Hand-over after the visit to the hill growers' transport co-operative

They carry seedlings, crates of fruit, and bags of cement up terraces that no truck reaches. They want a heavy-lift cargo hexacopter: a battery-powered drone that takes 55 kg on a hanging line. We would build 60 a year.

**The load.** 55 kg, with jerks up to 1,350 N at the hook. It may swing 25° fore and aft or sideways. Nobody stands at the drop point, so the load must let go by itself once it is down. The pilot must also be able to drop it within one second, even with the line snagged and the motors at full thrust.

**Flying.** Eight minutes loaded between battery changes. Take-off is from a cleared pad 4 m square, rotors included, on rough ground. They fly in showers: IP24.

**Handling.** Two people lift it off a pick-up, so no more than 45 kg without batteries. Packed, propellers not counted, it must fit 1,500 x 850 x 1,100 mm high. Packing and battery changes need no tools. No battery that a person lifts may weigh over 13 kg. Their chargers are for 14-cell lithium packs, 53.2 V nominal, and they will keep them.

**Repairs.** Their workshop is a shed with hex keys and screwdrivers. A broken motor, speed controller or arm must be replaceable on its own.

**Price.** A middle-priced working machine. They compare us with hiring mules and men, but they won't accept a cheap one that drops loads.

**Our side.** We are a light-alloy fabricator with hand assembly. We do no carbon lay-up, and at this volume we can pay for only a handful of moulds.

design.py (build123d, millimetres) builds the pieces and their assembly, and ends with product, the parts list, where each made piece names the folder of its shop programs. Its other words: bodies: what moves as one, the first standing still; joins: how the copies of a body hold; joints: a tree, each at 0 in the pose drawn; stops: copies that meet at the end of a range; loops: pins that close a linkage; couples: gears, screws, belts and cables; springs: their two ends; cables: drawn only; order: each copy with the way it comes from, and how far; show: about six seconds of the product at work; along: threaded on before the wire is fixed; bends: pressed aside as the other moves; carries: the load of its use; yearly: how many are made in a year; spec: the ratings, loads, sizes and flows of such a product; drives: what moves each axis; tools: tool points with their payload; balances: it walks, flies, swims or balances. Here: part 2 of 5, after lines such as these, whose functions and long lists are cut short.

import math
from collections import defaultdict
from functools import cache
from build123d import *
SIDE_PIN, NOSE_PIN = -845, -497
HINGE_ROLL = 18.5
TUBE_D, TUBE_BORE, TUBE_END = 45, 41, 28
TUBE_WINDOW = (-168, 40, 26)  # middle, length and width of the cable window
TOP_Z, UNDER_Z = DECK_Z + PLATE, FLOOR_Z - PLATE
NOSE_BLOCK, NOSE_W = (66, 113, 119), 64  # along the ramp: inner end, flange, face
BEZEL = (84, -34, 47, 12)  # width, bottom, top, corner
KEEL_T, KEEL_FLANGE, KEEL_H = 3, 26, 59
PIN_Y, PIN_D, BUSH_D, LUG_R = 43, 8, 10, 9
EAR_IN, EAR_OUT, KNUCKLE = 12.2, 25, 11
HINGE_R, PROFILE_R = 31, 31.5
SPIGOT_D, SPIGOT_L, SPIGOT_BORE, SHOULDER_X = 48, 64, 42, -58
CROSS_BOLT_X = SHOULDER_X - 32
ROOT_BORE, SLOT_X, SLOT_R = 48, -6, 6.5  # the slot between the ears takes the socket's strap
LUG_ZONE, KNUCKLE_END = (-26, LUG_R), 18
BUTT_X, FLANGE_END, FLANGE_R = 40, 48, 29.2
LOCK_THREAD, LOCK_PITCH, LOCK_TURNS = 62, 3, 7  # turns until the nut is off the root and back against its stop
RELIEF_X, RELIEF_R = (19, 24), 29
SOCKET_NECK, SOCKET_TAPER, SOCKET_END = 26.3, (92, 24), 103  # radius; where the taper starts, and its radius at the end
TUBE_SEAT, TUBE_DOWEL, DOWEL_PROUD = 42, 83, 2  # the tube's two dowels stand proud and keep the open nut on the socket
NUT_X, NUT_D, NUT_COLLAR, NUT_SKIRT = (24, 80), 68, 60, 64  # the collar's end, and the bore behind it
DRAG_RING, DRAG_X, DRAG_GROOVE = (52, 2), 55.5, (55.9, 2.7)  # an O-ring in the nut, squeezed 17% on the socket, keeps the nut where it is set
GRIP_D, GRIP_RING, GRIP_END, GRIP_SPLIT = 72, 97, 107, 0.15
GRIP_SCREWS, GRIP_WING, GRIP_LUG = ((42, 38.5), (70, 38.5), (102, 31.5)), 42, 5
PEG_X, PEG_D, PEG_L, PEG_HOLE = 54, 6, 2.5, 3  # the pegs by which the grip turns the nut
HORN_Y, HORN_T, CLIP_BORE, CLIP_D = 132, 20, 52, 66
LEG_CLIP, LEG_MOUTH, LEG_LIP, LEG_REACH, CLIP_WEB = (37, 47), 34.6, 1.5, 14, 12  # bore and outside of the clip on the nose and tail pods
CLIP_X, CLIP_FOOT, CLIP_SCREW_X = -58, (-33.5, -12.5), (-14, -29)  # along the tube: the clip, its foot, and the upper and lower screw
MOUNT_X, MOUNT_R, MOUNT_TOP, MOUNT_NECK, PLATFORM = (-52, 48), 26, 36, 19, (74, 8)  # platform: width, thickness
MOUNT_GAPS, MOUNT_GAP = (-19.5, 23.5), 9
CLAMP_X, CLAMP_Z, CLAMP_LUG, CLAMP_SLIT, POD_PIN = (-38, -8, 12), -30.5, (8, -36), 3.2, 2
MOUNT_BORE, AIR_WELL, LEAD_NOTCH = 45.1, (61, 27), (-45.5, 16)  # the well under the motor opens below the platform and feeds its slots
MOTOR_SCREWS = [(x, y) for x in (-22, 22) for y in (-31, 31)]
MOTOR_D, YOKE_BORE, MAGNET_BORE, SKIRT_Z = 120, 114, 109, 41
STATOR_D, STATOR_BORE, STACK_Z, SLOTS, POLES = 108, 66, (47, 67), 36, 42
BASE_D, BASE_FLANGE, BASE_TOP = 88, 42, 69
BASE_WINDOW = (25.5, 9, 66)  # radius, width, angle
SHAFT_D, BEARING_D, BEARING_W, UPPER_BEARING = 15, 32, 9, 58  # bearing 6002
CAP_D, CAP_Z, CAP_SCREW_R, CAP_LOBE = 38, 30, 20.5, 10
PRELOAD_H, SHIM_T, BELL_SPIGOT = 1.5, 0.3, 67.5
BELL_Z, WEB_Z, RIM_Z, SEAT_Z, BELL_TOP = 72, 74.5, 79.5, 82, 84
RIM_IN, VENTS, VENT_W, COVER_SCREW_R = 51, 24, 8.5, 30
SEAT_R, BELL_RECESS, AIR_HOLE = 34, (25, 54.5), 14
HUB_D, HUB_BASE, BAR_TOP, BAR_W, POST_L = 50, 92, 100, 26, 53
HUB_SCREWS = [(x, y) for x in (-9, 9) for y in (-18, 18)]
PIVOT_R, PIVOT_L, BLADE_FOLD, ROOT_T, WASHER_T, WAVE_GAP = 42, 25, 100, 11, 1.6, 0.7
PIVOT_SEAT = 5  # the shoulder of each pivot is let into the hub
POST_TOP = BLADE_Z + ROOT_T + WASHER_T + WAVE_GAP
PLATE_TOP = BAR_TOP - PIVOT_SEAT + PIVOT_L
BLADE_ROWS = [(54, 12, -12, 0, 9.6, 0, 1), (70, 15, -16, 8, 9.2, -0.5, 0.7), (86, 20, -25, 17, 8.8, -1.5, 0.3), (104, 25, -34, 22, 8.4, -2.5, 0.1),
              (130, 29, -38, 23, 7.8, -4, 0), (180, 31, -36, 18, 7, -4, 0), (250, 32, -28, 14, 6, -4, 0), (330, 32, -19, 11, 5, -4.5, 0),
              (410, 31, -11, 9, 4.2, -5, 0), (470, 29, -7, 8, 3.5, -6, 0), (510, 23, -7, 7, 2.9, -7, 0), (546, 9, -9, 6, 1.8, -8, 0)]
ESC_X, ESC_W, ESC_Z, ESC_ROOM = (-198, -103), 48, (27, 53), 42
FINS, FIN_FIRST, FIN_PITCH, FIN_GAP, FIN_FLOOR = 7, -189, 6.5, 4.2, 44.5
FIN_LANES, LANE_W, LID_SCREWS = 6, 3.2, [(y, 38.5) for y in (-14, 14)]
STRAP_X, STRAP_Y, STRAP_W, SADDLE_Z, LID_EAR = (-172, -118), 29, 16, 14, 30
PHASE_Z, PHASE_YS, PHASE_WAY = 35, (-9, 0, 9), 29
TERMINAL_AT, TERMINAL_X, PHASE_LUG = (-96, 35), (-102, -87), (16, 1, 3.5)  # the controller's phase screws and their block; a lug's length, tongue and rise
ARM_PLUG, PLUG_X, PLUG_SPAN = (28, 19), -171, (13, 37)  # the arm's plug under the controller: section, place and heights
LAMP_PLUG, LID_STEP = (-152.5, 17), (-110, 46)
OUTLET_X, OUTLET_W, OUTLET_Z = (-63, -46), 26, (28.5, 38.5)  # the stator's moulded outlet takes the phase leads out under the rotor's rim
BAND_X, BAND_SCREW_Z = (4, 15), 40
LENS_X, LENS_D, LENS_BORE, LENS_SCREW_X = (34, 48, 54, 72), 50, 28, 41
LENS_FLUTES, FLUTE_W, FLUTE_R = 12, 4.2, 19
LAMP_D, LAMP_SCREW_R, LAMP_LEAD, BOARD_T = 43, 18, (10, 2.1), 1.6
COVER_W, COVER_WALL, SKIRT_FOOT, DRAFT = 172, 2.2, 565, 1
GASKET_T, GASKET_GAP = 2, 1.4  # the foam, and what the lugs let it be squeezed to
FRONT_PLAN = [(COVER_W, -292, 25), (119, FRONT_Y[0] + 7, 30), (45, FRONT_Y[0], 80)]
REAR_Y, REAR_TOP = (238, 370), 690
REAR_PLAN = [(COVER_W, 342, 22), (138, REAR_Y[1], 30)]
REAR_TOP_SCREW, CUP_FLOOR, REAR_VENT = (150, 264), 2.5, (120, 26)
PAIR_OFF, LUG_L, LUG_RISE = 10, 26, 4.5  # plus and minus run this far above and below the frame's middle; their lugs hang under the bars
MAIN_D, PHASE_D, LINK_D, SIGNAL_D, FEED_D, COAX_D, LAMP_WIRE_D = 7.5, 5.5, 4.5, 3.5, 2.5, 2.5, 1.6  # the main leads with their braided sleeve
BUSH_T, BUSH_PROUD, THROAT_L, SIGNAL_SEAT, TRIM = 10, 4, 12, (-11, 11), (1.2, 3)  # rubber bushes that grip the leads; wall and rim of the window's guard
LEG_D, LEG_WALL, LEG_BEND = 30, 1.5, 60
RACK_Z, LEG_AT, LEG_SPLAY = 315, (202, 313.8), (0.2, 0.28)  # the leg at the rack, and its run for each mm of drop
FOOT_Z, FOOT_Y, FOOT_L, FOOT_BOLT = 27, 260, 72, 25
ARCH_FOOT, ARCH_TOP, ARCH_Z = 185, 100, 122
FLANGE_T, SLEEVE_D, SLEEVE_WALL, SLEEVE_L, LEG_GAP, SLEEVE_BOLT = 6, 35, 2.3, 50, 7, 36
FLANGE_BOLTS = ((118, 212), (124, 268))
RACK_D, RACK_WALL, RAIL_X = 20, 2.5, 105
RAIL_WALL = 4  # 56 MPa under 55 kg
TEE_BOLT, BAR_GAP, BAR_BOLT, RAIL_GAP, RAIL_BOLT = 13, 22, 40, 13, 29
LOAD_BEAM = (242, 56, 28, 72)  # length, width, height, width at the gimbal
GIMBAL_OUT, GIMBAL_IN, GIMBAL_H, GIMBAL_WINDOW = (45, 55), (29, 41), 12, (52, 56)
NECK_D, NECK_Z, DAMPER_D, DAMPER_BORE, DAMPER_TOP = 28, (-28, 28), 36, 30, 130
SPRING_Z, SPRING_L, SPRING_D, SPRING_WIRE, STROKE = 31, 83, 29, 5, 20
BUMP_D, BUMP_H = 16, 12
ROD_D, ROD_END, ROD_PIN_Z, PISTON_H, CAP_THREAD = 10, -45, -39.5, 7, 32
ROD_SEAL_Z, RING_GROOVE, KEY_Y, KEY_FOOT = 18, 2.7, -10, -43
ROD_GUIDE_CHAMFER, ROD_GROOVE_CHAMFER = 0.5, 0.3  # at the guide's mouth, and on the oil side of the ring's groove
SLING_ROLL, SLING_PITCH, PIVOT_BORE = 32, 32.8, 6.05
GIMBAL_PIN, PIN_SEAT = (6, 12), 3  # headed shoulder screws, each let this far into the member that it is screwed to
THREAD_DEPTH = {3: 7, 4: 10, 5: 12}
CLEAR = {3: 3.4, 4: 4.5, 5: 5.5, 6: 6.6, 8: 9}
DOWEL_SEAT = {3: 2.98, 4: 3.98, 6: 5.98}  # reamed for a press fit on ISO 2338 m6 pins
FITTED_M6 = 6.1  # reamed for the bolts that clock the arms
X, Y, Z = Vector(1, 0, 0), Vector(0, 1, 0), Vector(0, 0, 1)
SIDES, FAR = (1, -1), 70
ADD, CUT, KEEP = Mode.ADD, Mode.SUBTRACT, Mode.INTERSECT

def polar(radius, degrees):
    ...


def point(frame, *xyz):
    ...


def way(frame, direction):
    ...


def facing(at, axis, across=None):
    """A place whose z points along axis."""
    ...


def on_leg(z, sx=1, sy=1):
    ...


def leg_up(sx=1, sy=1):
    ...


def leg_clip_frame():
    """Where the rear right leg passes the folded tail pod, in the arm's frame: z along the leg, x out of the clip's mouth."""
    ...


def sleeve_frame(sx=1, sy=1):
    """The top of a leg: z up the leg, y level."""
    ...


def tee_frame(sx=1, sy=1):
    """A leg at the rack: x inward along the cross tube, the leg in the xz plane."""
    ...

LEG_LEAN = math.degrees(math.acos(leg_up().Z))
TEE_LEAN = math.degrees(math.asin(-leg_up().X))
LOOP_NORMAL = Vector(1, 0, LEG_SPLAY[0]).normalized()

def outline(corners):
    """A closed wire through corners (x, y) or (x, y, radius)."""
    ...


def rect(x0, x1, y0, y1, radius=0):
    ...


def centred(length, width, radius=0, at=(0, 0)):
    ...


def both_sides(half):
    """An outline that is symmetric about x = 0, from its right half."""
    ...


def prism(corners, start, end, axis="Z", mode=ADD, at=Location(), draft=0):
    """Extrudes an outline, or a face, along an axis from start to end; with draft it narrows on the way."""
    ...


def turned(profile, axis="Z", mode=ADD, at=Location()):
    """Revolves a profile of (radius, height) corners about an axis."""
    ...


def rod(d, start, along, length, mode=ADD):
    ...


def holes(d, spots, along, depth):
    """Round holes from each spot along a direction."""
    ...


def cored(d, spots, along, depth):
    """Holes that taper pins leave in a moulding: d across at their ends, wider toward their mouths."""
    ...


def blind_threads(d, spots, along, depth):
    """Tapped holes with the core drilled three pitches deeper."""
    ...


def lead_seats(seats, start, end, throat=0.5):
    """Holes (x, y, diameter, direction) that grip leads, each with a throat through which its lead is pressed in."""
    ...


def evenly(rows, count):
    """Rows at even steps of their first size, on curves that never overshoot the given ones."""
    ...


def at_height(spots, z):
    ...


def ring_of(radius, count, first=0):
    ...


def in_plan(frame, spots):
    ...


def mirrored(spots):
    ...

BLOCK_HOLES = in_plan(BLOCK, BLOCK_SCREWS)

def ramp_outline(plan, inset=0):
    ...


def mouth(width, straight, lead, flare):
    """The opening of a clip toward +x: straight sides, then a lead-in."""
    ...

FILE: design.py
FILTER, FILTER_T = rect(-REAR_VENT[0] / 2 - 6, REAR_VENT[0] / 2 + 6, 0, REAR_VENT[1] + 6, 2), 2
FILTER_AT = Pos(0, REAR_Y[0] - 1.5 + COVER_WALL + FILTER_T + (TOP_Z - SKIRT_FOOT) * math.tan(math.radians(DRAFT)), TOP_Z) * Rot(90 - DRAFT, 0, 0)


@cache
def make_vent_filter():
    """Lets air through the rear cover's opening and keeps spray out."""
    with BuildPart() as foam:
        prism(FILTER, 0, FILTER_T)
    return foam.part


def gasket(plan, stop):
    """A foam strip under one side of a cover's skirt, from the corner block to the arm socket."""
    strip = lambda inset: [(COVER_W - inset, 1), *[c for c in ramp_outline(plan, inset) if c[0] > 50], (stop, ramp_outline(plan, inset)[-1][1])]
    with BuildPart() as foam:
        prism(strip(0) + strip(6)[::-1], 0, GASKET_T)
    return foam.part


@cache
def make_front_gasket():
    return gasket(FRONT_PLAN, BEZEL[0] / 2 + 1)


@cache
def make_rear_gasket():
    return gasket(REAR_PLAN, NOSE_W / 2 + KEEL_T + 1)


# ---------------------------------------------------------------- folding hinge
def lug_section(ribs, bore):
    """An extruded ring with ribs on its +y side, each given as (from z, to z)."""
    with BuildSketch() as section:
        Circle(PROFILE_R)
        for z0, z1 in ribs:
            add(Face(outline(rect(10, PIN_Y + LUG_R, z0, z1))))
        Circle(bore / 2, mode=CUT)
    return section.face()


@cache
def root_section():
    return lug_section([(-EAR_OUT, -EAR_IN), (EAR_IN, EAR_OUT)], SPIGOT_BORE)


@cache
def socket_section():
    return lug_section([(-KNUCKLE, KNUCKLE)], TUBE_BORE)


ROOT_X = SHOULDER_X - SPIGOT_L
SPIGOT_R = SPIGOT_D / 2 - 0.02
ROOT_INNER = [(SPIGOT_R - 1, ROOT_X), (SPIGOT_R, ROOT_X + 1), (SPIGOT_R, SHOULDER_X), (HINGE_R - 2, SHOULDER_X), (HINGE_R - 1.5, SHOULDER_X + 0.5),
              (HINGE_R - 1.5, SHOULDER_X + 14), (HINGE_R, SHOULDER_X + 15.5), (HINGE_R, LUG_ZONE[0])]
ROOT_OUTER = [(HINGE_R, LUG_ZONE[1]), (HINGE_R, RELIEF_X[0]), (RELIEF_R, RELIEF_X[0]), (RELIEF_R, RELIEF_X[1]), (LOCK_THREAD / 2, RELIEF_X[1]), (LOCK_THREAD / 2, BUTT_X - 2), (RELIEF_R, BUTT_X)]
ROOT_ROOM = [(ROOT_BORE / 2 + 0.5, BUTT_X), (ROOT_BORE / 2, BUTT_X - 0.5), (ROOT_BORE / 2, SHOULDER_X + 14), (SPIGOT_BORE / 2, SHOULDER_X + 4)]
SOCKET_OUTER = [(FLANGE_R, KNUCKLE_END), (FLANGE_R, FLANGE_END), (SOCKET_NECK, FLANGE_END, 0.5), (SOCKET_NECK, SOCKET_TAPER[0]), (SOCKET_TAPER[1], SOCKET_END)]
SOCKET_R = TUBE_D / 2 + 0.15
LUG_TOP, STRAP_IN, STRAP_FILLET = PIN_Y + LUG_R, TUBE_BORE / 2, 6.5
# What the mill leaves of each half, seen along the pin, and the root's slot, seen from the lug
ROOT_PLAN = [(ROOT_X, -FAR), (BUTT_X, -FAR), (BUTT_X, 32.8), (LUG_R, 32.8), (LUG_R, LUG_TOP, LUG_R), (-16, LUG_TOP, 4), (LUG_ZONE[0] - 2, 32.8), (ROOT_X, 32.8)]
ROOT_SLOT = rect(SLOT_X, BUTT_X + 20, -EAR_IN, EAR_IN, SLOT_R)
SOCKET_PLAN = [(SOCKET_END, -FAR), (SOCKET_END, 32), (KNUCKLE_END + 2, 32), (11, LUG_TOP, 2), (-LUG_R, LUG_TOP, LUG_R), (-LUG_R, PIN_Y - 5, 6), (1, 33, 6.5),
               (6, STRAP_IN, 8), (BUTT_X, STRAP_IN, STRAP_FILLET), (BUTT_X, -FAR)]
BOLT_WAYS = [Vector(0, *polar(1, side * HINGE_ROLL)) for side in SIDES]


def turn_down(profile):
    """Takes away all that lies outside a turned outline along x."""
    turned([*profile, (FAR, profile[-1][1]), (FAR, profile[0][1])], "X", CUT)


@cache
def make_hinge_root():
    with BuildPart() as root:
        prism(root_section(), ROOT_X, BUTT_X, "X")
        turn_down(ROOT_INNER)
        turn_down(ROOT_OUTER)
        turned([(0, BUTT_X), *ROOT_ROOM, (0, ROOT_ROOM[-1][1])], "X", CUT)
        prism(ROOT_PLAN, -FAR, FAR, mode=KEEP)
        prism(ROOT_SLOT, 0, FAR, "Y", CUT)
        holes(PIN_D, [(0, PIN_Y, -EAR_OUT)], Z, 2 * EAR_OUT)
        for along in BOLT_WAYS:  # one pair of holes for each hand of arm
            holes(FITTED_M6, [Vector(CROSS_BOLT_X, 0, 0) - along * 30], along, 60)
    return root.part


@cache
def make_hinge_socket():
    """A flanged socket for the tube, on a strap that reaches back to the pin."""
    with BuildPart() as socket:
        prism(socket_section(), -LUG_R, SOCKET_END, "X")
        turn_down(SOCKET_OUTER)
        turned([(0, SOCKET_END), (SOCKET_R + 0.6, SOCKET_END), (SOCKET_R, SOCKET_END - 0.6), (SOCKET_R, TUBE_SEAT), (0, TUBE_SEAT)], "X", CUT)
        prism(SOCKET_PLAN, -FAR, FAR, mode=KEEP)
        for side in SIDES:
            prism(rect(-FAR, BUTT_X, 0, FAR), *sorted((side * KNUCKLE, side * FAR)), mode=CUT)
        holes(BUSH_D, [(0, PIN_Y, -KNUCKLE)], Z, 2 * KNUCKLE)
        holes(DOWEL_SEAT[4], [(TUBE_DOWEL, -30, 0)], Y, 60)
    return socket.part


@cache
def make_root_guard():
    """Lines the root's mouth and stands proud of its slot, through which the leads leave when the arm is folded."""
    r, end = ROOT_BORE / 2 - 0.15, BUTT_X - 1
    with BuildPart() as guard:
        turned([(r, SLOT_X - 12), (r, end), (r - 2, end, 1.8), (r - 2, SLOT_X - 6), (r - 1, SLOT_X - 12)], "X")
        prism(rect(SLOT_X + 3, BUTT_X + 20, -KNUCKLE - 0.4, KNUCKLE + 0.4, SLOT_R), 0, FAR, "Y", CUT)
    return guard.part


@cache
def make_tube_guard():
    """Covers the edges of hinge socket and tube, where the leads slide in and out. Its bore of 36 passes the arm's plug."""
    r, mouth_x = TUBE_BORE / 2 - 0.15, BUTT_X + 0.3
    with BuildPart() as guard:
        turned([(r, BUTT_X + 20), (r, mouth_x), (r - 2.35, mouth_x, 2), (r - 2.35, BUTT_X + 9), (r - 1, BUTT_X + 20)], "X")
    return guard.part


@cache
def make_root_bush():
    """Holds the leads off the cross bolt and takes the pull of their coils. x lies along that bolt."""
    with BuildPart() as bush:
        rod(SPIGOT_BORE + 0.4, (0, 0, 0), Z, BUSH_T)
        lead_seats([(0, side * PAIR_OFF, MAIN_D, side * 90) for side in SIDES] + [(*SIGNAL_SEAT, SIGNAL_D, 135)], 0, BUSH_T)
    return bush.part


NUT_BORE, NUT_RELIEF = SOCKET_NECK + 0.05, (LOCK_THREAD / 2 + 0.2, BUTT_X + 2)
NUT_OUTSIDE = [(NUT_D / 2, NUT_X[0]), (NUT_D / 2, NUT_X[1] - 0.5), (NUT_D / 2 - 0.5, NUT_X[1])]
NUT_FRONT = [(LOCK_THREAD / 2, NUT_X[0]), (LOCK_THREAD / 2, NUT_RELIEF[1]), NUT_RELIEF, (NUT_RELIEF[0], FLANGE_END), (NUT_BORE + 0.5, FLANGE_END), (NUT_BORE, FLANGE_END + 0.5)]
NUT_BACK = [(NUT_SKIRT / 2, NUT_X[1]), (NUT_SKIRT / 2, NUT_COLLAR), (NUT_BORE + 0.5, NUT_COLLAR), (NUT_BORE, NUT_COLLAR - 0.5)]


@cache
def make_lock_nut():
    with BuildPart() as nut:
        turned(NUT_OUTSIDE + NUT_BACK + NUT_FRONT[::-1], "X")
        holes(DRAG_GROOVE[0], [(DRAG_X - DRAG_GROOVE[1] / 2, 0, 0)], X, DRAG_GROOVE[1])
        for side in SIDES:
            holes(PEG_D, [(PEG_X, 0, side * NUT_D / 2)], Z * -side, PEG_HOLE)
    return nut.part


GRIP_MOUTH, GRIP_LIP, GRIP_NECK = NUT_X[0] - 2.5, NUT_D / 2 - 1.4, 29
GRIP_OUTSIDE = [(GRIP_D / 2, GRIP_MOUTH + 0.5, 1), (GRIP_D / 2, NUT_X[1] + 3, 12), (GRIP_NECK, GRIP_RING - 1), (GRIP_NECK - 1.2, GRIP_RING - 0.8), (GRIP_NECK - 1.2, GRIP_RING + 0.8),
                (GRIP_NECK, GRIP_RING + 1), (GRIP_NECK, GRIP_END - 0.6, 1.5)]
GRIP_INSIDE = [(GRIP_LIP, GRIP_MOUTH), (GRIP_LIP, NUT_X[0] - 0.4), (NUT_D / 2, NUT_X[0] - 0.2), (NUT_D / 2, NUT_X[1] + 0.2), (GRIP_LIP, NUT_X[1] + 0.4), (GRIP_LIP - 1, NUT_X[1] + 5),
               (GRIP_NECK - 3.2, GRIP_RING - 1), (GRIP_NECK - 3.2, GRIP_END - 2.9), (TUBE_D / 2 + 0.5, GRIP_END - 2.6), (TUBE_D / 2 + 0.5, GRIP_END)]


@cache
def grip_room():
    with BuildPart() as room:
        turned([(0, 0), (GRIP_LIP, 0), *GRIP_INSIDE[1:-1], (GRIP_INSIDE[-1][0], GRIP_END + 25), (0, GRIP_END + 25)], "X")
    return room.part


@cache
def make_grip_shell():
    with BuildPart() as shell:
        turned(GRIP_OUTSIDE + GRIP_INSIDE[::-1], "X")
        for side in SIDES:
            prism([(33, side * 34), (36, side * GRIP_WING, 2), (76, side * GRIP_WING, 2), (79, side * 34)], 0, GRIP_LUG, draft=DRAFT)
            prism(centred(8, 9, 3, (GRIP_SCREWS[-1][0], side * 30.5)), 0, GRIP_LUG, draft=DRAFT)
        with Locations((PEG_X, 0, NUT_D / 2 - PEG_L)):
            Cone(PEG_D / 2 - 0.25, PEG_D / 2 - 0.15, PEG_L + 1, align=(Align.CENTER, Align.CENTER, Align.MIN))
        prism(centred(300, 100), -FAR, GRIP_SPLIT, mode=CUT)
        cored(2.4, at_height(GRIP_SCREWS, GRIP_LUG), -Z, GRIP_LUG)
        cored(4.5, at_height(GRIP_SCREWS, GRIP_LUG + 15), -Z, 15)
        cored(1.8, [(x, -y, 0) for x, y in GRIP_SCREWS], Z, GRIP_LUG)
    return shell.part


def arm_tube(pin, dowel_rolls):
    """Carbon tube 45 x 41, in the arm's frame."""
    with BuildPart() as tube:
        turned(rect(TUBE_BORE / 2, TUBE_D / 2, pin + TUBE_SEAT, TUBE_END), "X")
        prism(centred(*TUBE_WINDOW[1:], 10, (TUBE_WINDOW[0], 0)), 5, TUBE_D, mode=CUT)
        for x, roll, d in [(POD_PIN, 0, 4.3)] + [(pin + TUBE_DOWEL, roll, CLEAR[4]) for roll in dowel_rolls]:  # the adhesive fills the holes round the hinge's dowels
            along = Vector(0, *polar(1, roll))
            holes(d, [Vector(x, 0, 0) - along * 30], along, 60)
    return tube.part


@cache
def make_long_tube():
    return arm_tube(SIDE_PIN, (HINGE_ROLL, -HINGE_ROLL))


@cache
def make_short_tube():
    return arm_tube(NOSE_PIN, (HINGE_ROLL - 90, -HINGE_ROLL - 90))


# ---------------------------------------------------------------- motor pod
@cache
def mount_section():
    half, under = PLATFORM[0] / 2, MOUNT_TOP - PLATFORM[1]
    with BuildSketch() as section:
        Circle(MOUNT_R)
        add(Face(outline(both_sides([(MOUNT_NECK, 0), (MOUNT_NECK, under, 3), (half, under), (half, MOUNT_TOP)]))))
        add(Face(outline(rect(-CLAMP_LUG[0], CLAMP_LUG[0], CLAMP_LUG[1], -20, 2))))
        Circle(MOUNT_BORE / 2 - 0.3, mode=CUT)
    return section.face()


PLATFORM_PLAN = [(MOUNT_X[0], -MOUNT_R), (-40, -MOUNT_R, 6), (-29, -PLATFORM[0] / 2), (29, -PLATFORM[0] / 2), (40, -MOUNT_R, 6), (MOUNT_X[1], -MOUNT_R)]
PLATFORM_PLAN += [(x, -y, *r) for x, y, *r in reversed(PLATFORM_PLAN)]
GAP_TOP, LUG_END, LUG_ROOT, MOUNT_LEAD, CLIP_SCREW_Z = 2, MOUNT_GAPS[1], -MOUNT_R - 0.5, 0.6, MOUNT_TOP - PLATFORM[1] / 2
NOTCH_PLAN = rect(MOUNT_X[0] - 12, LEAD_NOTCH[0], -LEAD_NOTCH[1], LEAD_NOTCH[1], 5.2)


@cache
def make_motor_mount():
    with BuildPart() as mount:
        prism(mount_section(), *MOUNT_X, "X")
        prism(PLATFORM_PLAN, CLAMP_LUG[1], MOUNT_TOP, mode=KEEP)
        turned([(0, MOUNT_X[0]), (MOUNT_BORE / 2 + MOUNT_LEAD, MOUNT_X[0]), (MOUNT_BORE / 2, MOUNT_X[0] + MOUNT_LEAD), (MOUNT_BORE / 2, MOUNT_X[1]), (0, MOUNT_X[1])], "X", CUT)
        holes(AIR_WELL[0], [(0, 0, AIR_WELL[1])], Z, MOUNT_TOP)
        prism(NOTCH_PLAN, MOUNT_TOP - PLATFORM[1], MOUNT_TOP, mode=CUT)
        holes(CLEAR[5], at_height(MOTOR_SCREWS, MOUNT_TOP), -Z, PLATFORM[1])
        for x in MOUNT_GAPS:
            prism(centred(MOUNT_GAP, 80, 0, (x, 0)), CLAMP_LUG[1], GAP_TOP, mode=CUT)
        prism(rect(LUG_END, MOUNT_X[1], -20, 20), CLAMP_LUG[1], LUG_ROOT, mode=CUT)
        prism(rect(*MOUNT_X, -CLAMP_SLIT / 2, CLAMP_SLIT / 2), CLAMP_LUG[1], 0, mode=CUT)
        holes(CLEAR[4], [(x, 0, CLAMP_Z) for x in CLAMP_X], Y, CLAMP_LUG[0])
        holes(4, [(x, 0, CLAMP_Z) for x in CLAMP_X], -Y, CLAMP_LUG[0])
        holes(4, [(POD_PIN, -FAR, 0), (CLIP_SCREW_X[0], -FAR, CLIP_SCREW_Z)], Y, 2 * FAR)
        holes(CLEAR[4], [(CLIP_SCREW_X[1], -CLAMP_LUG[0], CLAMP_Z)], Y, 2 * CLAMP_LUG[0])
        holes(3.2, [(LENS_SCREW_X, -MOUNT_R, 0)], Y, 2 * MOUNT_R)
    return mount.part


CLIP_TAB = 4


@cache
def make_tail_clip():
    """Stops the folded tail arm on a leg, clear of the motor, and holds it there."""
    clip, edge, under, (bore, outside) = leg_clip_frame(), PLATFORM[0] / 2, MOUNT_TOP - PLATFORM[1], LEG_CLIP
    (x, y, z), (upper, lower), heel = clip.position, CLIP_SCREW_X, sum(CLIP_FOOT) / 2
    web = Pos(heel, MOUNT_R, 0) * Rot(0, 0, math.degrees(math.atan2(heel - x, y - MOUNT_R)))
    reach = math.hypot(heel - x, y - MOUNT_R)
    with BuildPart() as bracket:
        prism([(CLAMP_LUG[0], CLAMP_LUG[1]), (edge, CLAMP_LUG[1], 3), (edge + CLIP_TAB, under - 8), (edge + CLIP_TAB, under), (MOUNT_R + 2, under), (MOUNT_R - 2, 8), (CLAMP_LUG[0], -20)], *CLIP_FOOT, "X")
        prism(rect(CLIP_FOOT[0], upper + 5, under - 8, MOUNT_TOP - 0.3, 2), edge, edge + CLIP_TAB, "Y")
        prism([(5, CLAMP_LUG[1]), (reach - 18, z - 12), (reach, z), (reach + 8, z + 19), (14, under - 6), (5, under - 6)], -CLIP_WEB / 2, CLIP_WEB / 2, "X", at=web)
        prism([(22, 2, 4), (22, -29, 4), (reach - 36, -36, 4), (reach - 26, -19, 4)], -FAR, FAR, "X", CUT, web)
        holes(2 * MOUNT_R, [(-FAR, 0, 0)], X, 2 * FAR)
        prism(centred(10, 6, 0, (MOTOR_SCREWS[0][0], under - 3)), 0, edge, "Y", CUT)  # round the head of a motor screw
        prism([(-outside / 2, -outside / 2, 22), (LEG_REACH + 2, -outside / 2, 3), (LEG_REACH + 2, outside / 2, 3), (-outside / 2, outside / 2, 22)], -HORN_T / 2, HORN_T / 2, at=clip)
        holes(bore, [point(clip, 0, 0, -FAR)], way(clip, Z), 2 * FAR)
        prism(mouth(LEG_MOUTH, LEG_REACH, 4, 2), -FAR, FAR, mode=CUT, at=clip)
        holes(CLEAR[4], [(upper, edge, CLIP_SCREW_Z)], Y, CLIP_TAB)
        holes(3, [(lower, CLAMP_LUG[0], CLAMP_Z)], Y, 19)
    return bracket.part


@cache
def make_nose_clip():
    with BuildPart() as bracket:
        add(mirror(make_tail_clip(), Plane.XZ, mode=Mode.PRIVATE))
    return bracket.part


BEARING_TOP = UPPER_BEARING + BEARING_W
BASE_OUTSIDE = [(BASE_D / 2, MOUNT_TOP), (BASE_D / 2, BASE_FLANGE), (35, BASE_FLANGE), (35, STACK_Z[0]), (STATOR_BORE / 2 - 0.02, STACK_Z[0]),
                (STATOR_BORE / 2 - 0.02, BASE_TOP - 0.8), (STATOR_BORE / 2 - 0.8, BASE_TOP)]
BASE_INSIDE = [(BEARING_D / 2 + 0.5, MOUNT_TOP), (BEARING_D / 2, MOUNT_TOP + 0.5), (BEARING_D / 2, BEARING_TOP), (14, BEARING_TOP), (14, BASE_TOP)]
CAP_SCREWS = ring_of(CAP_SCREW_R, 3)


@cache
def make_motor_base():
    radius, width, angle = BASE_WINDOW
    with BuildPart() as base:
        turned(BASE_OUTSIDE + BASE_INSIDE[::-1])
        with BuildSketch(Plane.XY.offset(MOUNT_TOP)):
            for k in range(3):
                SlotArc(Edge.make_circle(radius, start_angle=120 * k + 60 - angle / 2, end_angle=120 * k + 60 + angle / 2), width)
        extrude(amount=BASE_TOP - MOUNT_TOP, mode=CUT)
        holes(5, at_height(MOTOR_SCREWS, MOUNT_TOP), Z, BASE_FLANGE - MOUNT_TOP)
        blind_threads(3, at_height(CAP_SCREWS, MOUNT_TOP), Z, THREAD_DEPTH[3])
    return base.part


SPACER_PROFILE = rect(SHAFT_D / 2 + 0.05, 10, MOUNT_TOP + BEARING_W, UPPER_BEARING)  # between the inner rings: it leads the thrust from the clip to the upper bearing


@cache
def make_bearing_spacer():
    with BuildPart() as spacer:
        turned(SPACER_PROFILE)
    return spacer.part


CAP_RECESSES = ((BEARING_D + 0.2, MOUNT_TOP - PRELOAD_H), (26, CAP_Z + 1.2))  # for the wave spring and the clip: diameter and floor
CAP_REACH = AIR_WELL[0] / 2 - 0.1

@cache
def make_bearing_cap():
    """Three lobes centre the motor in the mount's well and leave its slots open."""
    with BuildPart() as cap:
        with BuildSketch(Plane.XY.offset(CAP_Z)) as plan:
            Circle(CAP_D / 2)
            with PolarLocations(0, len(CAP_SCREWS)):
                Rectangle(CAP_REACH + 1, CAP_LOBE, align=(Align.MIN, Align.CENTER))
            Circle(CAP_REACH, mode=KEEP)
            fillet([corner for corner in plan.vertices() if math.hypot(corner.X, corner.Y) < CAP_REACH - 1], 4.2)
        extrude(amount=MOUNT_TOP - CAP_Z)
        for d, floor in CAP_RECESSES:
            holes(d, [(0, 0, floor)], Z, MOUNT_TOP)
        with Locations(*[facing((*spot, CAP_Z), -Z) for spot in CAP_SCREWS]):
            CounterSinkHole(CLEAR[3] / 2, 3.4, MOUNT_TOP - CAP_Z, 90)
    return cap.part


CLIP_T, CLIP_TOP = 1.3, MOUNT_TOP - SHIM_T
SHAFT_PROFILE = [(0, CAP_Z + 2), (SHAFT_D / 2 - 0.5, CAP_Z + 2), (SHAFT_D / 2, CAP_Z + 2.5), (SHAFT_D / 2, CLIP_TOP - CLIP_T), (6, CLIP_TOP - CLIP_T), (6, CLIP_TOP + 0.05), (SHAFT_D / 2, CLIP_TOP + 0.05),
                 (SHAFT_D / 2, BEARING_TOP + 0.5), (SHAFT_D / 2 + 0.02, BEARING_TOP + 1), (SHAFT_D / 2 + 0.02, BELL_TOP), (10, BELL_TOP), (10, BELL_TOP + 2.5), (9.5, BELL_TOP + 3), (0, BELL_TOP + 3)]


@cache
def make_motor_shaft():
    with BuildPart() as shaft:
        turned(SHAFT_PROFILE)
    return shaft.part


BELL_UNDER = [(SHAFT_D / 2, BEARING_TOP), (9.5, BEARING_TOP), (9.5, BASE_TOP + 1), (BELL_RECESS[0], BASE_TOP + 1), (BELL_RECESS[0], BELL_Z), (BELL_RECESS[1], BELL_Z), (BELL_RECESS[1], BELL_SPIGOT),
              (YOKE_BORE / 2 - 0.4, BELL_SPIGOT), (YOKE_BORE / 2 - 0.02, BELL_SPIGOT + 0.4), (YOKE_BORE / 2 - 0.02, BELL_Z), (MOTOR_D / 2, BELL_Z)]
BELL_OVER = [(MOTOR_D / 2, RIM_Z), (RIM_IN, RIM_Z), (RIM_IN, WEB_Z), (SEAT_R, WEB_Z), (SEAT_R, SEAT_Z), (HUB_D / 2, SEAT_Z), (HUB_D / 2, BELL_TOP), (SHAFT_D / 2 + 0.5, BELL_TOP), (SHAFT_D / 2, BELL_TOP - 0.5)]
COVER_SCREWS, AIR_HOLES = ring_of(COVER_SCREW_R, 4), ring_of((SEAT_R + RIM_IN) / 2, 12, 15)


@cache
def make_rotor_bell():
    with BuildPart() as bell:
        turned(BELL_UNDER + BELL_OVER)
        with BuildSketch(Plane.XY.offset(WEB_Z)):
            with PolarLocations((RIM_IN + MOTOR_D / 2) / 2, VENTS):
                Rectangle(14, VENT_W)
        extrude(amount=RIM_Z - WEB_Z, mode=CUT)
        holes(AIR_HOLE, at_height(AIR_HOLES, BELL_Z), Z, WEB_Z - BELL_Z)
        holes(4, at_height(HUB_SCREWS, BASE_TOP + 1), Z, BELL_TOP)
        holes(3, at_height(COVER_SCREWS, BELL_Z), Z, SEAT_Z)
    return bell.part


@cache
def make_cooling_cover():
    inner, outer, t = HUB_D / 2 + 0.3, MOTOR_D / 2, 1.6
    with BuildPart() as cover:
        turned([(inner, SEAT_Z), (34.5, SEAT_Z), (outer - 4, RIM_Z), (outer, RIM_Z), (outer, RIM_Z + t - 0.4, 0.8), (34.5, SEAT_Z + t), (inner, SEAT_Z + t)])
        holes(CLEAR[3], at_height(COVER_SCREWS, SEAT_Z), Z, t)
    return cover.part


@cache
def make_stator():
    shoe, tip = STATOR_D / 2 - 1.5, STATOR_D / 2 - 0.15
    with BuildPart() as stator:
        turned(rect(STATOR_BORE / 2, 38, *STACK_Z))
        with BuildSketch(Plane.XY.offset(STACK_Z[0])):
            with PolarLocations(0, SLOTS):
                Polygon((37.5, -1.6), (shoe, -1.6), (shoe, -3.8), (tip, -3.8), (tip, 3.8), (shoe, 3.8), (shoe, 1.6), (37.5, 1.6), align=None)
        extrude(amount=STACK_Z[1] - STACK_Z[0])
    return stator.part


@cache
def make_winding():
    with BuildPart() as winding:
        with BuildSketch(Plane.XY.offset(STACK_Z[0] - 3)):
            with PolarLocations(0, SLOTS):
                Polygon((39, -3.1), (52, -4.2), (52, 4.2), (39, 3.1), align=None)
        extrude(amount=STACK_Z[1] - STACK_Z[0] + 6)
        turned(rect(44.5, 50, STACK_Z[0] - 4.5, STACK_Z[0] - 2))
        prism(rect(*OUTLET_X, -OUTLET_W / 2, OUTLET_W / 2), *OUTLET_Z)
        prism(rect(-52, OUTLET_X[1], -10, 10), OUTLET_Z[1], STACK_Z[0] - 3.5)  # where the phase leads leave
        add(make_stator(), mode=CUT)
    return winding.part


@cache
def make_magnet_ring():
    with BuildPart() as ring:
        turned(rect(YOKE_BORE / 2, MOTOR_D / 2, SKIRT_Z, BELL_Z))
        with BuildSketch(Plane.XY.offset(STACK_Z[0])):
            with PolarLocations(MAGNET_BORE / 2 + 1.5, POLES):
                Rectangle(3, 6.5)
        extrude(amount=STACK_Z[1] - STACK_Z[0])
    return ring.part


HUB_POCKET, HUB_FLOOR, HUB_PILOT, PIVOT_HOLE = centred(POST_L - 10, BAR_W - 8, 5), HUB_BASE + 2, (20.1, 3.5), 6.2


@cache
def make_propeller_hub():
    with BuildPart() as hub:
        turned(rect(0, HUB_D / 2, BELL_TOP, HUB_BASE))
        with BuildSketch(Plane.XY.offset(HUB_BASE)):
            SlotCenterToCenter(2 * PIVOT_R, BAR_W)
        extrude(amount=BAR_TOP - HUB_BASE)
        prism(centred(POST_L, BAR_W), BAR_TOP, POST_TOP)
        prism(HUB_POCKET, HUB_FLOOR, POST_TOP, mode=CUT)
        holes(HUB_PILOT[0], [(0, 0, BELL_TOP)], Z, HUB_PILOT[1])
        holes(CLEAR[4], at_height(HUB_SCREWS, BELL_TOP), Z, HUB_BASE - BELL_TOP)
        holes(PIVOT_HOLE, at_height(mirrored([(PIVOT_R, 0)]), HUB_BASE), Z, BAR_TOP - HUB_BASE)
        holes(PIN_D, at_height(mirrored([(PIVOT_R, 0)]), BAR_TOP), -Z, PIVOT_SEAT)
    return hub.part


@cache
def make_clamp_plate():
    with BuildPart() as plate:
        with BuildSketch(Plane.XY.offset(POST_TOP)):
            SlotCenterToCenter(2 * PIVOT_R, BAR_W - 2)
            SlotOverall(2 * PIVOT_R - 22, 9, mode=CUT)
        extrude(amount=PLATE_TOP - POST_TOP)
        holes(PIN_D, at_height(mirrored([(PIVOT_R, 0)]), POST_TOP), Z, PLATE_TOP - POST_TOP)
    return plate.part


def blade_section(radius, lead, trail, pitch, thick, rise, full):
    """An airfoil whose leading edge lies toward +y; full blends it into the root's rounded bar."""
    chord, (along, across), spots = (lead - trail) / math.cos(math.radians(pitch)), polar(1, pitch), []
    for k in range(-8, 9):
        s = 1 - math.cos(k * math.pi / 16)
        foil = thick * 1.3 * math.sqrt(s) * (1 - s) + 0.35 * s
        bar = thick / 2 * min(1, 5 * s) ** 0.4 * (1 - 0.3 * s ** 4)
        height = (1 - full) * chord * (0.16 * s * (1 - s) - 0.03) + math.copysign((1 - full) * foil + full * bar, k)
        c = chord * (0.5 - s)
        spots.append(Vector(radius - PIVOT_R, (lead + trail) / 2 + c * along - height * across, ROOT_T / 2 + rise + c * across + height * along))
    return Wire([Edge.make_spline(spots, parameters=list(range(17))), Edge.make_line(spots[-1], spots[0])])


@cache
def make_anticlockwise_blade():
    """About its pivot, along x."""
    with BuildPart() as blade:
        prism([(-BAR_W / 2, -BAR_W / 2, BAR_W / 2), (20, -BAR_W / 2, 3), (20, BAR_W / 2, 3), (-BAR_W / 2, BAR_W / 2, BAR_W / 2)], 0, ROOT_T)
        add(Solid.make_loft([blade_section(*row) for row in evenly(BLADE_ROWS, 30)]))
        holes(PIN_D + 0.1, [(0, 0, 0)], Z, ROOT_T)
    return blade.part


@cache
def make_clockwise_blade():
    with BuildPart() as blade:
        add(mirror(make_anticlockwise_blade(), Plane.XZ, mode=Mode.PRIVATE))
    return blade.part


STRAP_SCREWS = [(x, side * STRAP_Y) for x in STRAP_X for side in SIDES]
LID_CHAMFER, LID_ROOM = 3, rect(ESC_X[0] + 3, ESC_X[1] - 3, -ESC_W / 2 + 3, ESC_W / 2 - 3, 4.5)
CAPACITOR_ROOM, CAPACITOR_TOP = rect(-141, LID_STEP[0] - 2.5, -ESC_W / 2 + 5, ESC_W / 2 - 5, 4.5), ESC_Z[1] - 2.5
LID_PLAN = [(ESC_X[0], -ESC_W / 2, 5), (ESC_X[1], -ESC_W / 2, 2), (ESC_X[1], ESC_W / 2, 2), (ESC_X[0], ESC_W / 2, 5)]
LID_CROWN = rect(ESC_X[0], ESC_X[1] + 20, -ESC_W / 2, ESC_W / 2, 5)
FIN_SLOTS = [centred(FIN_GAP, ESC_W + 10, 0, (FIN_FIRST + k * FIN_PITCH, 0)) for k in range(FINS)]
FIN_CROSS_CUTS = [centred((FINS - 1) * FIN_PITCH + LANE_W, LANE_W, 1.55, (FIN_FIRST + (FINS - 1) * FIN_PITCH / 2, (k - (FIN_LANES - 1) / 2) * FIN_PITCH)) for k in range(FIN_LANES)]


def eared_outline(x0, x1):
    """The controller's plan, with an ear for each strap screw."""
    half, tip = ESC_W / 2, STRAP_Y + 4.5
    side = [c for x in STRAP_X for c in ((x - 5.5, -half, 4.2), (x - 5.5, -tip, 5), (x + 5.5, -tip, 5), (x + 5.5, -half, 4.2))]
    side = [(x0, -half, 5), *side, (x1, -half, 2)]
    return side + [(x, -y, r) for x, y, r in reversed(side)]


@cache
def make_controller_lid():
    (x0, x1), (z0, z1) = ESC_X, ESC_Z
    with BuildPart() as lid:
        prism(LID_CROWN, z1 - LID_CHAMFER, z1, draft=45)
        prism(LID_PLAN, z0, z1, mode=KEEP)
        prism(LID_PLAN, z0, z1 - LID_CHAMFER)
        prism(eared_outline(x0, x1), z0, LID_EAR)
        for slot in FIN_SLOTS + FIN_CROSS_CUTS:
            prism(slot, FIN_FLOOR, z1, mode=CUT)
        prism(rect(LID_STEP[0], x1, -ESC_W, ESC_W), LID_STEP[1], z1, mode=CUT)
        holes(CLEAR[3], [(x0, *spot) for spot in LID_SCREWS], X, 4)
        prism(LID_ROOM, z0, ESC_ROOM, mode=CUT)
        prism(CAPACITOR_ROOM, ESC_ROOM, CAPACITOR_TOP, mode=CUT)
        prism(rect(x1 - 4, x1, -PHASE_WAY / 2, PHASE_WAY / 2), z0, ESC_ROOM, mode=CUT)
        holes(3.2, at_height(STRAP_SCREWS, z0), Z, LID_EAR - z0)
    return lid.part


SADDLE_WALL, HOOD_X, SADDLE_END = 2.5, (ESC_X[1] + 0.4, -MOTOR_D / 2 - 2), MOUNT_X[0] - 0.5
HOOD_SCREW_X, BAND_Y = HOOD_X[0] + sum(BAND_X) / 2, ESC_W / 2 - 0.3 - (BAND_SCREW_Z - 2 - ESC_Z[0]) * math.tan(math.radians(DRAFT))
HOOD_ROOM = ESC_W / 2 - SADDLE_WALL - 2
TERMINAL_HALF, TERMINAL_SCREWS, HOOD_INSERT = HOOD_ROOM - 0.3, [(TERMINAL_AT[0], y, TERMINAL_AT[1]) for y in PHASE_YS], 4.5


def hood(half, top, x0, x1):
    """A chamfered bridge over the phase leads, with draft all round."""
    with BuildPart(mode=Mode.PRIVATE) as bridge:
        prism(rect(x0, x1, -half, half), ESC_Z[0], top, draft=DRAFT)
        for side in SIDES:
            prism([(side * (half - 5), top + 1), (side * (half + 1), top + 1), (side * (half + 1), top - 5)], x0, x1, "X", CUT)
    return bridge.part


@cache
def saddle_room():
    """All that the core of the saddle's mould leaves hollow."""
    half, roof = ESC_W / 2 - SADDLE_WALL, ESC_Z[0] - SADDLE_WALL
    ribs = [ESC_X[0] + SADDLE_WALL / 2, TUBE_WINDOW[0] - TUBE_WINDOW[1] / 2 - 2, TUBE_WINDOW[0] + TUBE_WINDOW[1] / 2 + 2, STRAP_X[1], SADDLE_END - SADDLE_WALL / 2]
    with BuildPart() as room:
        rod(TUBE_D, (ESC_X[0] - 20, 0, 0), X, 190)
        for a, b in zip(ribs, ribs[1:]):
            prism(rect(a + SADDLE_WALL / 2, b - SADDLE_WALL / 2, -half, half, 1.5), SADDLE_Z - 1, roof, draft=DRAFT)
        prism(centred(*TUBE_WINDOW[1:], 10, (TUBE_WINDOW[0], 0)), roof - 1, ESC_Z[0])
    return room.part


@cache
def make_controller_saddle():
    """Carries the controller on the tube."""
    with BuildPart() as saddle:
        prism(eared_outline(ESC_X[0], SADDLE_END), SADDLE_Z, ESC_Z[0], draft=DRAFT)
        add(saddle_room(), mode=CUT)
        cored(3.2, at_height(STRAP_SCREWS, SADDLE_Z), Z, ESC_Z[0] - SADDLE_Z)
        cored(6, at_height(STRAP_SCREWS, SADDLE_Z), Z, ESC_Z[0] - SADDLE_Z - SADDLE_WALL)
    return saddle.part


@cache
def make_lead_hood():
    """Goes on last, over the phase screws, and lifts off with the two screws in its band."""
    (x0, x1), half = HOOD_X, ESC_W / 2
    with BuildPart() as cover:
        add(hood(half - 2, 50, x0, x1))
        add(hood(half - 0.3, ESC_Z[1] - 1, *(x0 + x for x in BAND_X)))
        prism(centred(3, ESC_W, 0, (HOOD_SCREW_X, 0)), 50, ESC_Z[1], mode=CUT)
        add(hood(HOOD_ROOM, 47.5, x0 - 2, x1 - SADDLE_WALL), mode=CUT)
        prism(rect(x1 - 5, x1, -OUTLET_W / 2 - 0.4, OUTLET_W / 2 + 0.4), ESC_Z[0], OUTLET_Z[1] + 0.4, mode=CUT)
        holes(CLEAR[3], [(HOOD_SCREW_X, -ESC_W, BAND_SCREW_Z)], Y, 2 * ESC_W)
    return cover.part


@cache
def make_controller_strap():
    r, top = TUBE_D / 2, SADDLE_Z - 0.6
    with BuildPart() as strap:
        prism([(-r - 2, -r - 2, r + 2), (r + 2, -r - 2, r + 2), (r + 2, top), (-r - 2, top)], -STRAP_W / 2, STRAP_W / 2, "X")
        for side in SIDES:
            prism(centred(11, 10.5, 4, (0, side * (STRAP_Y - 0.75))), 3, top)
        prism([(-r, -r, r), (r, -r, r), (r, top), (-r, top)], -STRAP_W / 2, STRAP_W / 2, "X", CUT)
        holes(2.3, [(0, side * STRAP_Y, 3) for side in SIDES], Z, top)
    return strap.part


def plug_section(play):
    """Two tighter corners key the plug."""
    x, y = (size / 2 + play for size in ARM_PLUG)
    return [(PLUG_X - x, -y, 8 + play), (PLUG_X + x, -y, 4), (PLUG_X + x, y, 4), (PLUG_X - x, y, 8 + play)]


@cache
def make_arm_plug():
    """29.5 across its corners, it passes tube, guards, hinge and block. Its lower half stands out of the controller, to be gripped."""
    (foot, top), side = PLUG_SPAN, ARM_PLUG[1] / 2
    with BuildPart() as plug:
        prism(plug_section(0), foot, top)
        prism([(side, top - 1), (side + 0.7, top - 5), (side, top - 5)], PLUG_X - 4, PLUG_X + 4, "X")  # the latch's barb and thumb pad; its leaf is not drawn
        prism(centred(10, 8, 2, (PLUG_X, foot + 7)), side, side + 1.5, "Y")
    return plug.part


@cache
def make_speed_controller():
    under, (x0, x1), level, cheek = ESC_Z[0] + 2, TERMINAL_X, TERMINAL_AT[1], PHASE_YS[-1] + 4.5
    with BuildPart() as module:
        prism(rect(ESC_X[0] + 3, ESC_X[1] - 5, -19, 19, 3), under, ESC_ROOM)
        holes(3, [(ESC_X[0] + 3, *spot) for spot in LID_SCREWS], X, THREAD_DEPTH[3])
        prism(plug_section(0.1), under, PLUG_SPAN[1], mode=CUT)
        prism(centred(8.4, ARM_PLUG[1] / 2 + 1, 0, (PLUG_X, ARM_PLUG[1] / 4 + 0.5)), PLUG_SPAN[1] - 5.1, PLUG_SPAN[1], mode=CUT)
        prism(centred(5, 9, 2, (LAMP_PLUG[0], 0)), LAMP_PLUG[1], under)  # the lamp's socket and plug
        for y in (-11, 0, 11):
            rod(10.5, (-138, y, ESC_ROOM + 3), X, 23)
        # The phase terminals, between barriers and two cheeks that take the hood's screws
        prism(rect(ESC_X[1] - 5, x0, 0.5 - PHASE_WAY / 2, PHASE_WAY / 2 - 0.5), under, level)
        prism(rect(x0, x1, -TERMINAL_HALF, TERMINAL_HALF), ESC_Z[0] + 0.5, level)
        for side in SIDES:
            prism(rect(x0, x1, *sorted((side * cheek, side * TERMINAL_HALF))), level, BAND_SCREW_Z + 3.3)
            prism(centred(x1 - x0, 0.8, 0, ((x0 + x1) / 2, side * PHASE_YS[-1] / 2)), level, level + 6)
            holes(3, [(HOOD_SCREW_X, side * TERMINAL_HALF, BAND_SCREW_Z)], Y * -side, HOOD_INSERT)
        holes(4, TERMINAL_SCREWS, -Z, 6)
    return module.part


@cache
def make_phase_lug():
    length, tongue, rise = PHASE_LUG
    with BuildPart() as lug:
        prism([(-3.8, -3.8, 3.8), (9, -3.8, 1), (9, 3.8, 1), (-3.8, 3.8, 3.8)], 0, tongue)
        rod(2 * rise - 0.4, (6, 0, rise), X, length - 6)
        holes(4.3, [(0, 0, 0)], Z, tongue)
    return lug.part


LENS_OUTSIDE = [(TUBE_D / 2 - 0.6, LENS_X[0]), (TUBE_D / 2 - 0.15, LENS_X[0] + 0.5), (TUBE_D / 2 - 0.15, LENS_X[1]), (LENS_D / 2, LENS_X[1]), (LENS_D / 2, LENS_X[2], 2),
                (19.5, LENS_X[2]), (17.5, LENS_X[3], 6), (0, LENS_X[3])]
LENS_DEPTH = LENS_X[3] - 3
FLUTE_PLANS = [in_plan(Rot(0, 0, 360 * k / LENS_FLUTES), rect(FLUTE_R - FLUTE_W / 2, LENS_D / 2 + 2, -FLUTE_W / 2, FLUTE_W / 2, FLUTE_W / 2 - 0.01)) for k in range(LENS_FLUTES)]


@cache
def make_lamp_lens():
    with BuildPart() as lens:
        turned([(LENS_BORE / 2, LENS_X[0]), *LENS_OUTSIDE, (0, LENS_DEPTH), (LENS_BORE / 2, LENS_DEPTH)], "X")
        for plan in FLUTE_PLANS:
            prism(plan, LENS_X[2], LENS_X[3], "X", CUT)
        holes(2.4, [(LENS_SCREW_X, -TUBE_D / 2, 0)], Y, TUBE_D)
        holes(1.8, [(LENS_X[0], 0, side * LAMP_SCREW_R) for side in SIDES], X, 7)
    return lens.part


@cache
def make_lamp_board():
    with BuildPart() as board:
        rod(LAMP_D, (0, 0, 0), Z, BOARD_T)
        holes(2.2, at_height(mirrored([(LAMP_SCREW_R, 0)]), 0), Z, BOARD_T)
    return board.part


# ---------------------------------------------------------------- landing gear
def on_loop(y, z):
    """A point in the plane of the left loop."""
    return Vector(on_leg(z).X, y, z)


def both_ends(half):
    return half + [Vector(p.X, -p.Y, p.Z) for p in reversed(half)]


LOOP_CORNERS = both_ends([point(sleeve_frame(), 0, 0, -LEG_GAP), on_leg(FOOT_Z), on_loop(ARCH_FOOT, FOOT_Z), on_loop(ARCH_TOP, ARCH_Z)])


def loop_holes():
    """Middle, direction and size of each cross hole in the left loop."""
    found = []
    for sy in SIDES:
        found.append((point(sleeve_frame(1, sy), 0, 0, -SLEEVE_BOLT), way(sleeve_frame(1, sy), Y), CLEAR[5]))
        found += [(on_leg(RACK_Z, 1, sy) + leg_up(1, sy) * side * TEE_BOLT, way(tee_frame(1, sy), Y), CLEAR[4]) for side in SIDES]
        found += [(on_loop(sy * FOOT_Y + side * FOOT_BOLT, FOOT_Z), LOOP_NORMAL, CLEAR[4]) for side in SIDES]
    return found


@cache
def make_landing_loop():
    with BuildPart() as loop:
        with BuildLine() as path:
            FilletPolyline(*LOOP_CORNERS, radius=LEG_BEND)
        with BuildSketch(Plane(LOOP_CORNERS[0], z_dir=leg_up())):
            Circle(LEG_D / 2)
            Circle(LEG_D / 2 - LEG_WALL, mode=CUT)
        sweep(path=path.line)
        for middle, along, d in loop_holes():
            holes(d, [middle - along * LEG_D], along, 2 * LEG_D)
    return loop.part


@cache
def make_leg_sleeve():
    with BuildPart() as sleeve:
        turned(rect(SLEEVE_D / 2 - SLEEVE_WALL, SLEEVE_D / 2, -SLEEVE_L, 20))
        split(bisect_by=Plane((0, 0, 0), z_dir=way(Rot(0, LEG_LEAN, 0), Z)), keep=Keep.BOTTOM)
        holes(CLEAR[5], [(0, -SLEEVE_D, -SLEEVE_BOLT)], Y, 2 * SLEEVE_D)
    return sleeve.part


FLANGE_HOLES = [BLOCK_HOLES[3], BLOCK_HOLES[1], *FLANGE_BOLTS[::-1]]


@cache
def make_leg_flange():
    """Under the rear left corner, drawn about z = 0."""
    a, b, c, d = FLANGE_HOLES
    with BuildPart() as flange:
        prism([(a[0] + 9, a[1] - 12, 8), (b[0] + 8, b[1] + 14, 8), (c[0] - 7, c[1] + 11, 8), (d[0] - 9, d[1] - 6, 8)], -FLANGE_T / 2, FLANGE_T / 2)
        holes(CLEAR[5], at_height(FLANGE_HOLES, -FLANGE_T), Z, 2 * FLANGE_T)
        holes(12, [(*tuple(on_leg(UNDER_Z))[:2], -FLANGE_T)], Z, 2 * FLANGE_T)
    return flange.part


FOOT_SEAT = 17


@cache
def make_foot_shell():
    """One half of a ribbed foot: x along the tube, the split on z = 0."""
    half, r = FOOT_L / 2, FOOT_Z
    ribs = [c for x in (-10, 0, 10) for c in ((r, x - 2), (r - 4.5, x - 1.5), (r - 4.5, x + 1.5), (r, x + 2))]
    with BuildPart() as foot:
        turned([(LEG_D / 2, -half), (r - 4, -half, 3), (r - 3, -19), (r, -19, 1.5), *ribs, (r, 19, 1.5), (r - 3, 19), (r - 4, half, 3), (LEG_D / 2, half)], "X")
        prism(centred(100, 100), -FAR, 0, mode=CUT)
        holes(CLEAR[4], at_height(mirrored([(FOOT_BOLT, 0)]), 0), Z, r)
        holes(10, at_height(mirrored([(FOOT_BOLT, 0)]), FOOT_SEAT), Z, r)
    return foot.part


TEE_RING, TEE_SOCKET, TEE_PLAY = 38, 28, 0.4


def bolt_boss(at, along, across):
    """Flat seats for the head and the nut of an M4 cross bolt."""
    rod(10, Vector(at) - along * across / 2, along, across)


@cache
def make_leg_tee():
    up = Vector(*polar(1, 90 - TEE_LEAN))
    up = Vector(up.X, 0, up.Y)
    bolts = [(up * side * TEE_BOLT, TEE_RING) for side in SIDES] + [(X * BAR_BOLT, TEE_SOCKET)]
    with BuildPart() as tee:
        turned([(0, -23), (TEE_RING / 2 - 1, -23), (TEE_RING / 2, -21), (TEE_RING / 2, 21), (TEE_RING / 2 - 1, 23), (0, 23)], at=facing((0, 0, 0), up))
        turned([(0, 0), (TEE_SOCKET / 2 + 3, 0), (TEE_SOCKET / 2 + 3, 18), (TEE_SOCKET / 2, 28), (TEE_SOCKET / 2, BAR_BOLT + 10), (TEE_SOCKET / 2 - 1, BAR_BOLT + 12), (0, BAR_BOLT + 12)], "X")
        for at, across in bolts:
            bolt_boss(at, Y, across + 1)
        holes(LEG_D + TEE_PLAY, [up * -40], up, 80)
        holes(RACK_D + TEE_PLAY, [(BAR_GAP, 0, 0)], X, 40)
        holes(CLEAR[4], [at - Y * 30 for at, _ in bolts], Y, 60)
    return tee.part


@cache
def make_rail_tee():
    """x along the cross tube, the rail toward +y."""
    r = TEE_SOCKET / 2
    with BuildPart() as tee:
        turned([(0, -24), (r - 1, -24), (r, -22), (r, 22), (r - 1, 24), (0, 24)], "X")
        turned([(0, 0), (r - 0.5, 0), (r - 0.5, RAIL_BOLT + 9), (r - 1.5, RAIL_BOLT + 11), (0, RAIL_BOLT + 11)], "Y")
        for side in SIDES:
            bolt_boss((side * (TEE_BOLT + 6), 0, 0), Y, TEE_SOCKET + 1)
        bolt_boss((0, RAIL_BOLT, 0), Z, TEE_SOCKET + 1)
        holes(RACK_D + TEE_PLAY, [(-30, 0, 0)], X, 60)
        holes(RACK_D + TEE_PLAY, [(0, RAIL_GAP, 0)], Y, 40)
        holes(CLEAR[4], [(side * (TEE_BOLT + 6), -20, 0) for side in SIDES], Y, 40)
        holes(CLEAR[4], [(0, RAIL_BOLT, -20)], Z, 40)
    return tee.part


CROSS_L, RAIL_L = 2 * (LEG_AT[0] - BAR_GAP), 2 * (LEG_AT[1] - RAIL_GAP)
CROSS_HOLES = [(Vector(side * (LEG_AT[0] - BAR_BOLT), 0, 0), way(tee_frame(), Y)) for side in SIDES]
CROSS_HOLES += [(Vector(side * RAIL_X + end * (TEE_BOLT + 6), 0, 0), Y) for side in SIDES for end in SIDES]
BEAM_BOLT_Y = 12  # these bolts lie level, in the rails' neutral plane
RAIL_HOLES = [(Vector(0, side * y, 0), along) for y, along in ((LEG_AT[1] - RAIL_BOLT, Z), (BEAM_BOLT_Y, X)) for side in SIDES]


def rack_tube(length, wall, axis, cross_holes):
    with BuildPart() as tube:
        turned(rect(RACK_D / 2 - wall, RACK_D / 2, -length / 2, length / 2), axis)
        for middle, along in cross_holes:
            holes(CLEAR[4], [middle - along * RACK_D], along, 2 * RACK_D)
    return tube.part


@cache
def make_cross_tube():
    return rack_tube(CROSS_L, RACK_WALL, "X", CROSS_HOLES)


@cache
def make_rack_rail():
    return rack_tube(RAIL_L, RAIL_WALL, "Y", RAIL_HOLES)


# ---------------------------------------------------------------- sling equipment
LOAD_BEAM_QUARTER = [(LOAD_BEAM[0] / 2, LOAD_BEAM[1] / 2, 5), (50, LOAD_BEAM[1] / 2, 10), (32, LOAD_BEAM[3] / 2, 10)]
LOAD_BEAM_PLAN = both_sides([(x, -y, r) for x, y, r in reversed(LOAD_BEAM_QUARTER)] + LOAD_BEAM_QUARTER)
LOAD_BEAM_WINDOW, LOAD_BEAM_WEB = centred(*GIMBAL_WINDOW, 6), 3
POCKET_END, POCKET_L = 88, 56
LOAD_BEAM_POCKETS = [centred(POCKET_L, LOAD_BEAM[1] - 10, 6, (side * (POCKET_END - POCKET_L / 2), 0)) for side in SIDES]


@cache
def make_load_beam():
    length, width, height, middle = LOAD_BEAM
    with BuildPart() as beam:
        prism(LOAD_BEAM_PLAN, -height / 2, height / 2)
        prism(LOAD_BEAM_WINDOW, -height, height, mode=CUT)
        for pocket in LOAD_BEAM_POCKETS:
            prism(pocket, -height / 2, height / 2 - LOAD_BEAM_WEB, mode=CUT)
        holes(RACK_D + 0.2, [(side * RAIL_X, -width, 0) for side in SIDES], Y, 2 * width)
        for side in SIDES:
            holes(CLEAR[4], [(side * POCKET_END, sy * BEAM_BOLT_Y, 0) for sy in SIDES], X * side, length)
        holes(PIVOT_BORE, [(0, -middle, 0)], Y, 2 * middle)
    return beam.part


def gimbal_seats(along, half):
    """A pair of M5 holes on one axis, each with a close seat for its screw's shoulder."""
    holes(5, [along * -half], along, 2 * half)
    for side in SIDES:
        holes(GIMBAL_PIN[0], [along * side * half], along * -side, PIN_SEAT)


@cache
def make_gimbal_ring():
    with BuildPart() as ring:
        prism(centred(*GIMBAL_OUT, 9), -GIMBAL_H / 2, GIMBAL_H / 2)
        prism(centred(*GIMBAL_IN, 6), -GIMBAL_H, GIMBAL_H, mode=CUT)
        gimbal_seats(Y, GIMBAL_OUT[1] / 2)
        holes(PIVOT_BORE, [(-30, 0, 0)], X, 60)
    return ring.part


DAMPER_OUTSIDE = [(NECK_D / 2 - 0.5, NECK_Z[0]), (NECK_D / 2, NECK_Z[0] + 0.5), (NECK_D / 2, NECK_Z[1] - 3), (DAMPER_D / 2, NECK_Z[1] + 1), (DAMPER_D / 2, DAMPER_TOP)]
PISTON_Z = SPRING_Z + SPRING_L
CAP_FOOT = PISTON_Z + PISTON_H
CAP_RELIEF = (CAP_THREAD / 2 + 0.2, CAP_FOOT + 0.5, CAP_FOOT - 1.5)  # radius, top, bottom
CAP_SEAL = (15.2, 16.4, DAMPER_TOP - 2)  # for an O-ring 30 x 1.5: radii of groove and bore, floor
DAMPER_INSIDE = [(CAP_SEAL[1] + 0.3, DAMPER_TOP), (CAP_SEAL[1], DAMPER_TOP - 0.3), CAP_SEAL[1:], (CAP_THREAD / 2, CAP_SEAL[2]), (CAP_THREAD / 2, CAP_RELIEF[1]), CAP_RELIEF[:2], CAP_RELIEF[::2],
                 (DAMPER_BORE / 2 + 0.4, CAP_RELIEF[2]), (DAMPER_BORE / 2, CAP_RELIEF[2] - 1), (DAMPER_BORE / 2, SPRING_Z), (ROD_D / 2, SPRING_Z),
                 (ROD_D / 2, NECK_Z[0] + ROD_GUIDE_CHAMFER), (ROD_D / 2 + ROD_GUIDE_CHAMFER, NECK_Z[0])]
ROD_SEAL_D, KEY_WAY = 13.3, (4.2, 38)  # for an O-ring 10 x 2; diameter and depth
ROD_SEAL_TOP = ROD_SEAL_Z + RING_GROOVE
ROD_SEAL_EDGE = [(ROD_D / 2, ROD_SEAL_TOP + ROD_GROOVE_CHAMFER), (ROD_D / 2 + ROD_GROOVE_CHAMFER, ROD_SEAL_TOP)]


@cache
def make_damper_body():
    with BuildPart() as body:
        turned(DAMPER_OUTSIDE + DAMPER_INSIDE)
        holes(ROD_SEAL_D, [(0, 0, ROD_SEAL_Z)], Z, RING_GROOVE)
        turned([(0, ROD_SEAL_TOP), *ROD_SEAL_EDGE[::-1], (0, ROD_SEAL_TOP + ROD_GROOVE_CHAMFER)], mode=CUT)
        holes(KEY_WAY[0], [(0, KEY_Y, NECK_Z[0])], Z, KEY_WAY[1])
        gimbal_seats(X, NECK_D / 2)
    return body.part


ROD_TOP, ROD_THREAD, STEM_R = SPRING_Z + BUMP_H + STROKE, 12, 7.5
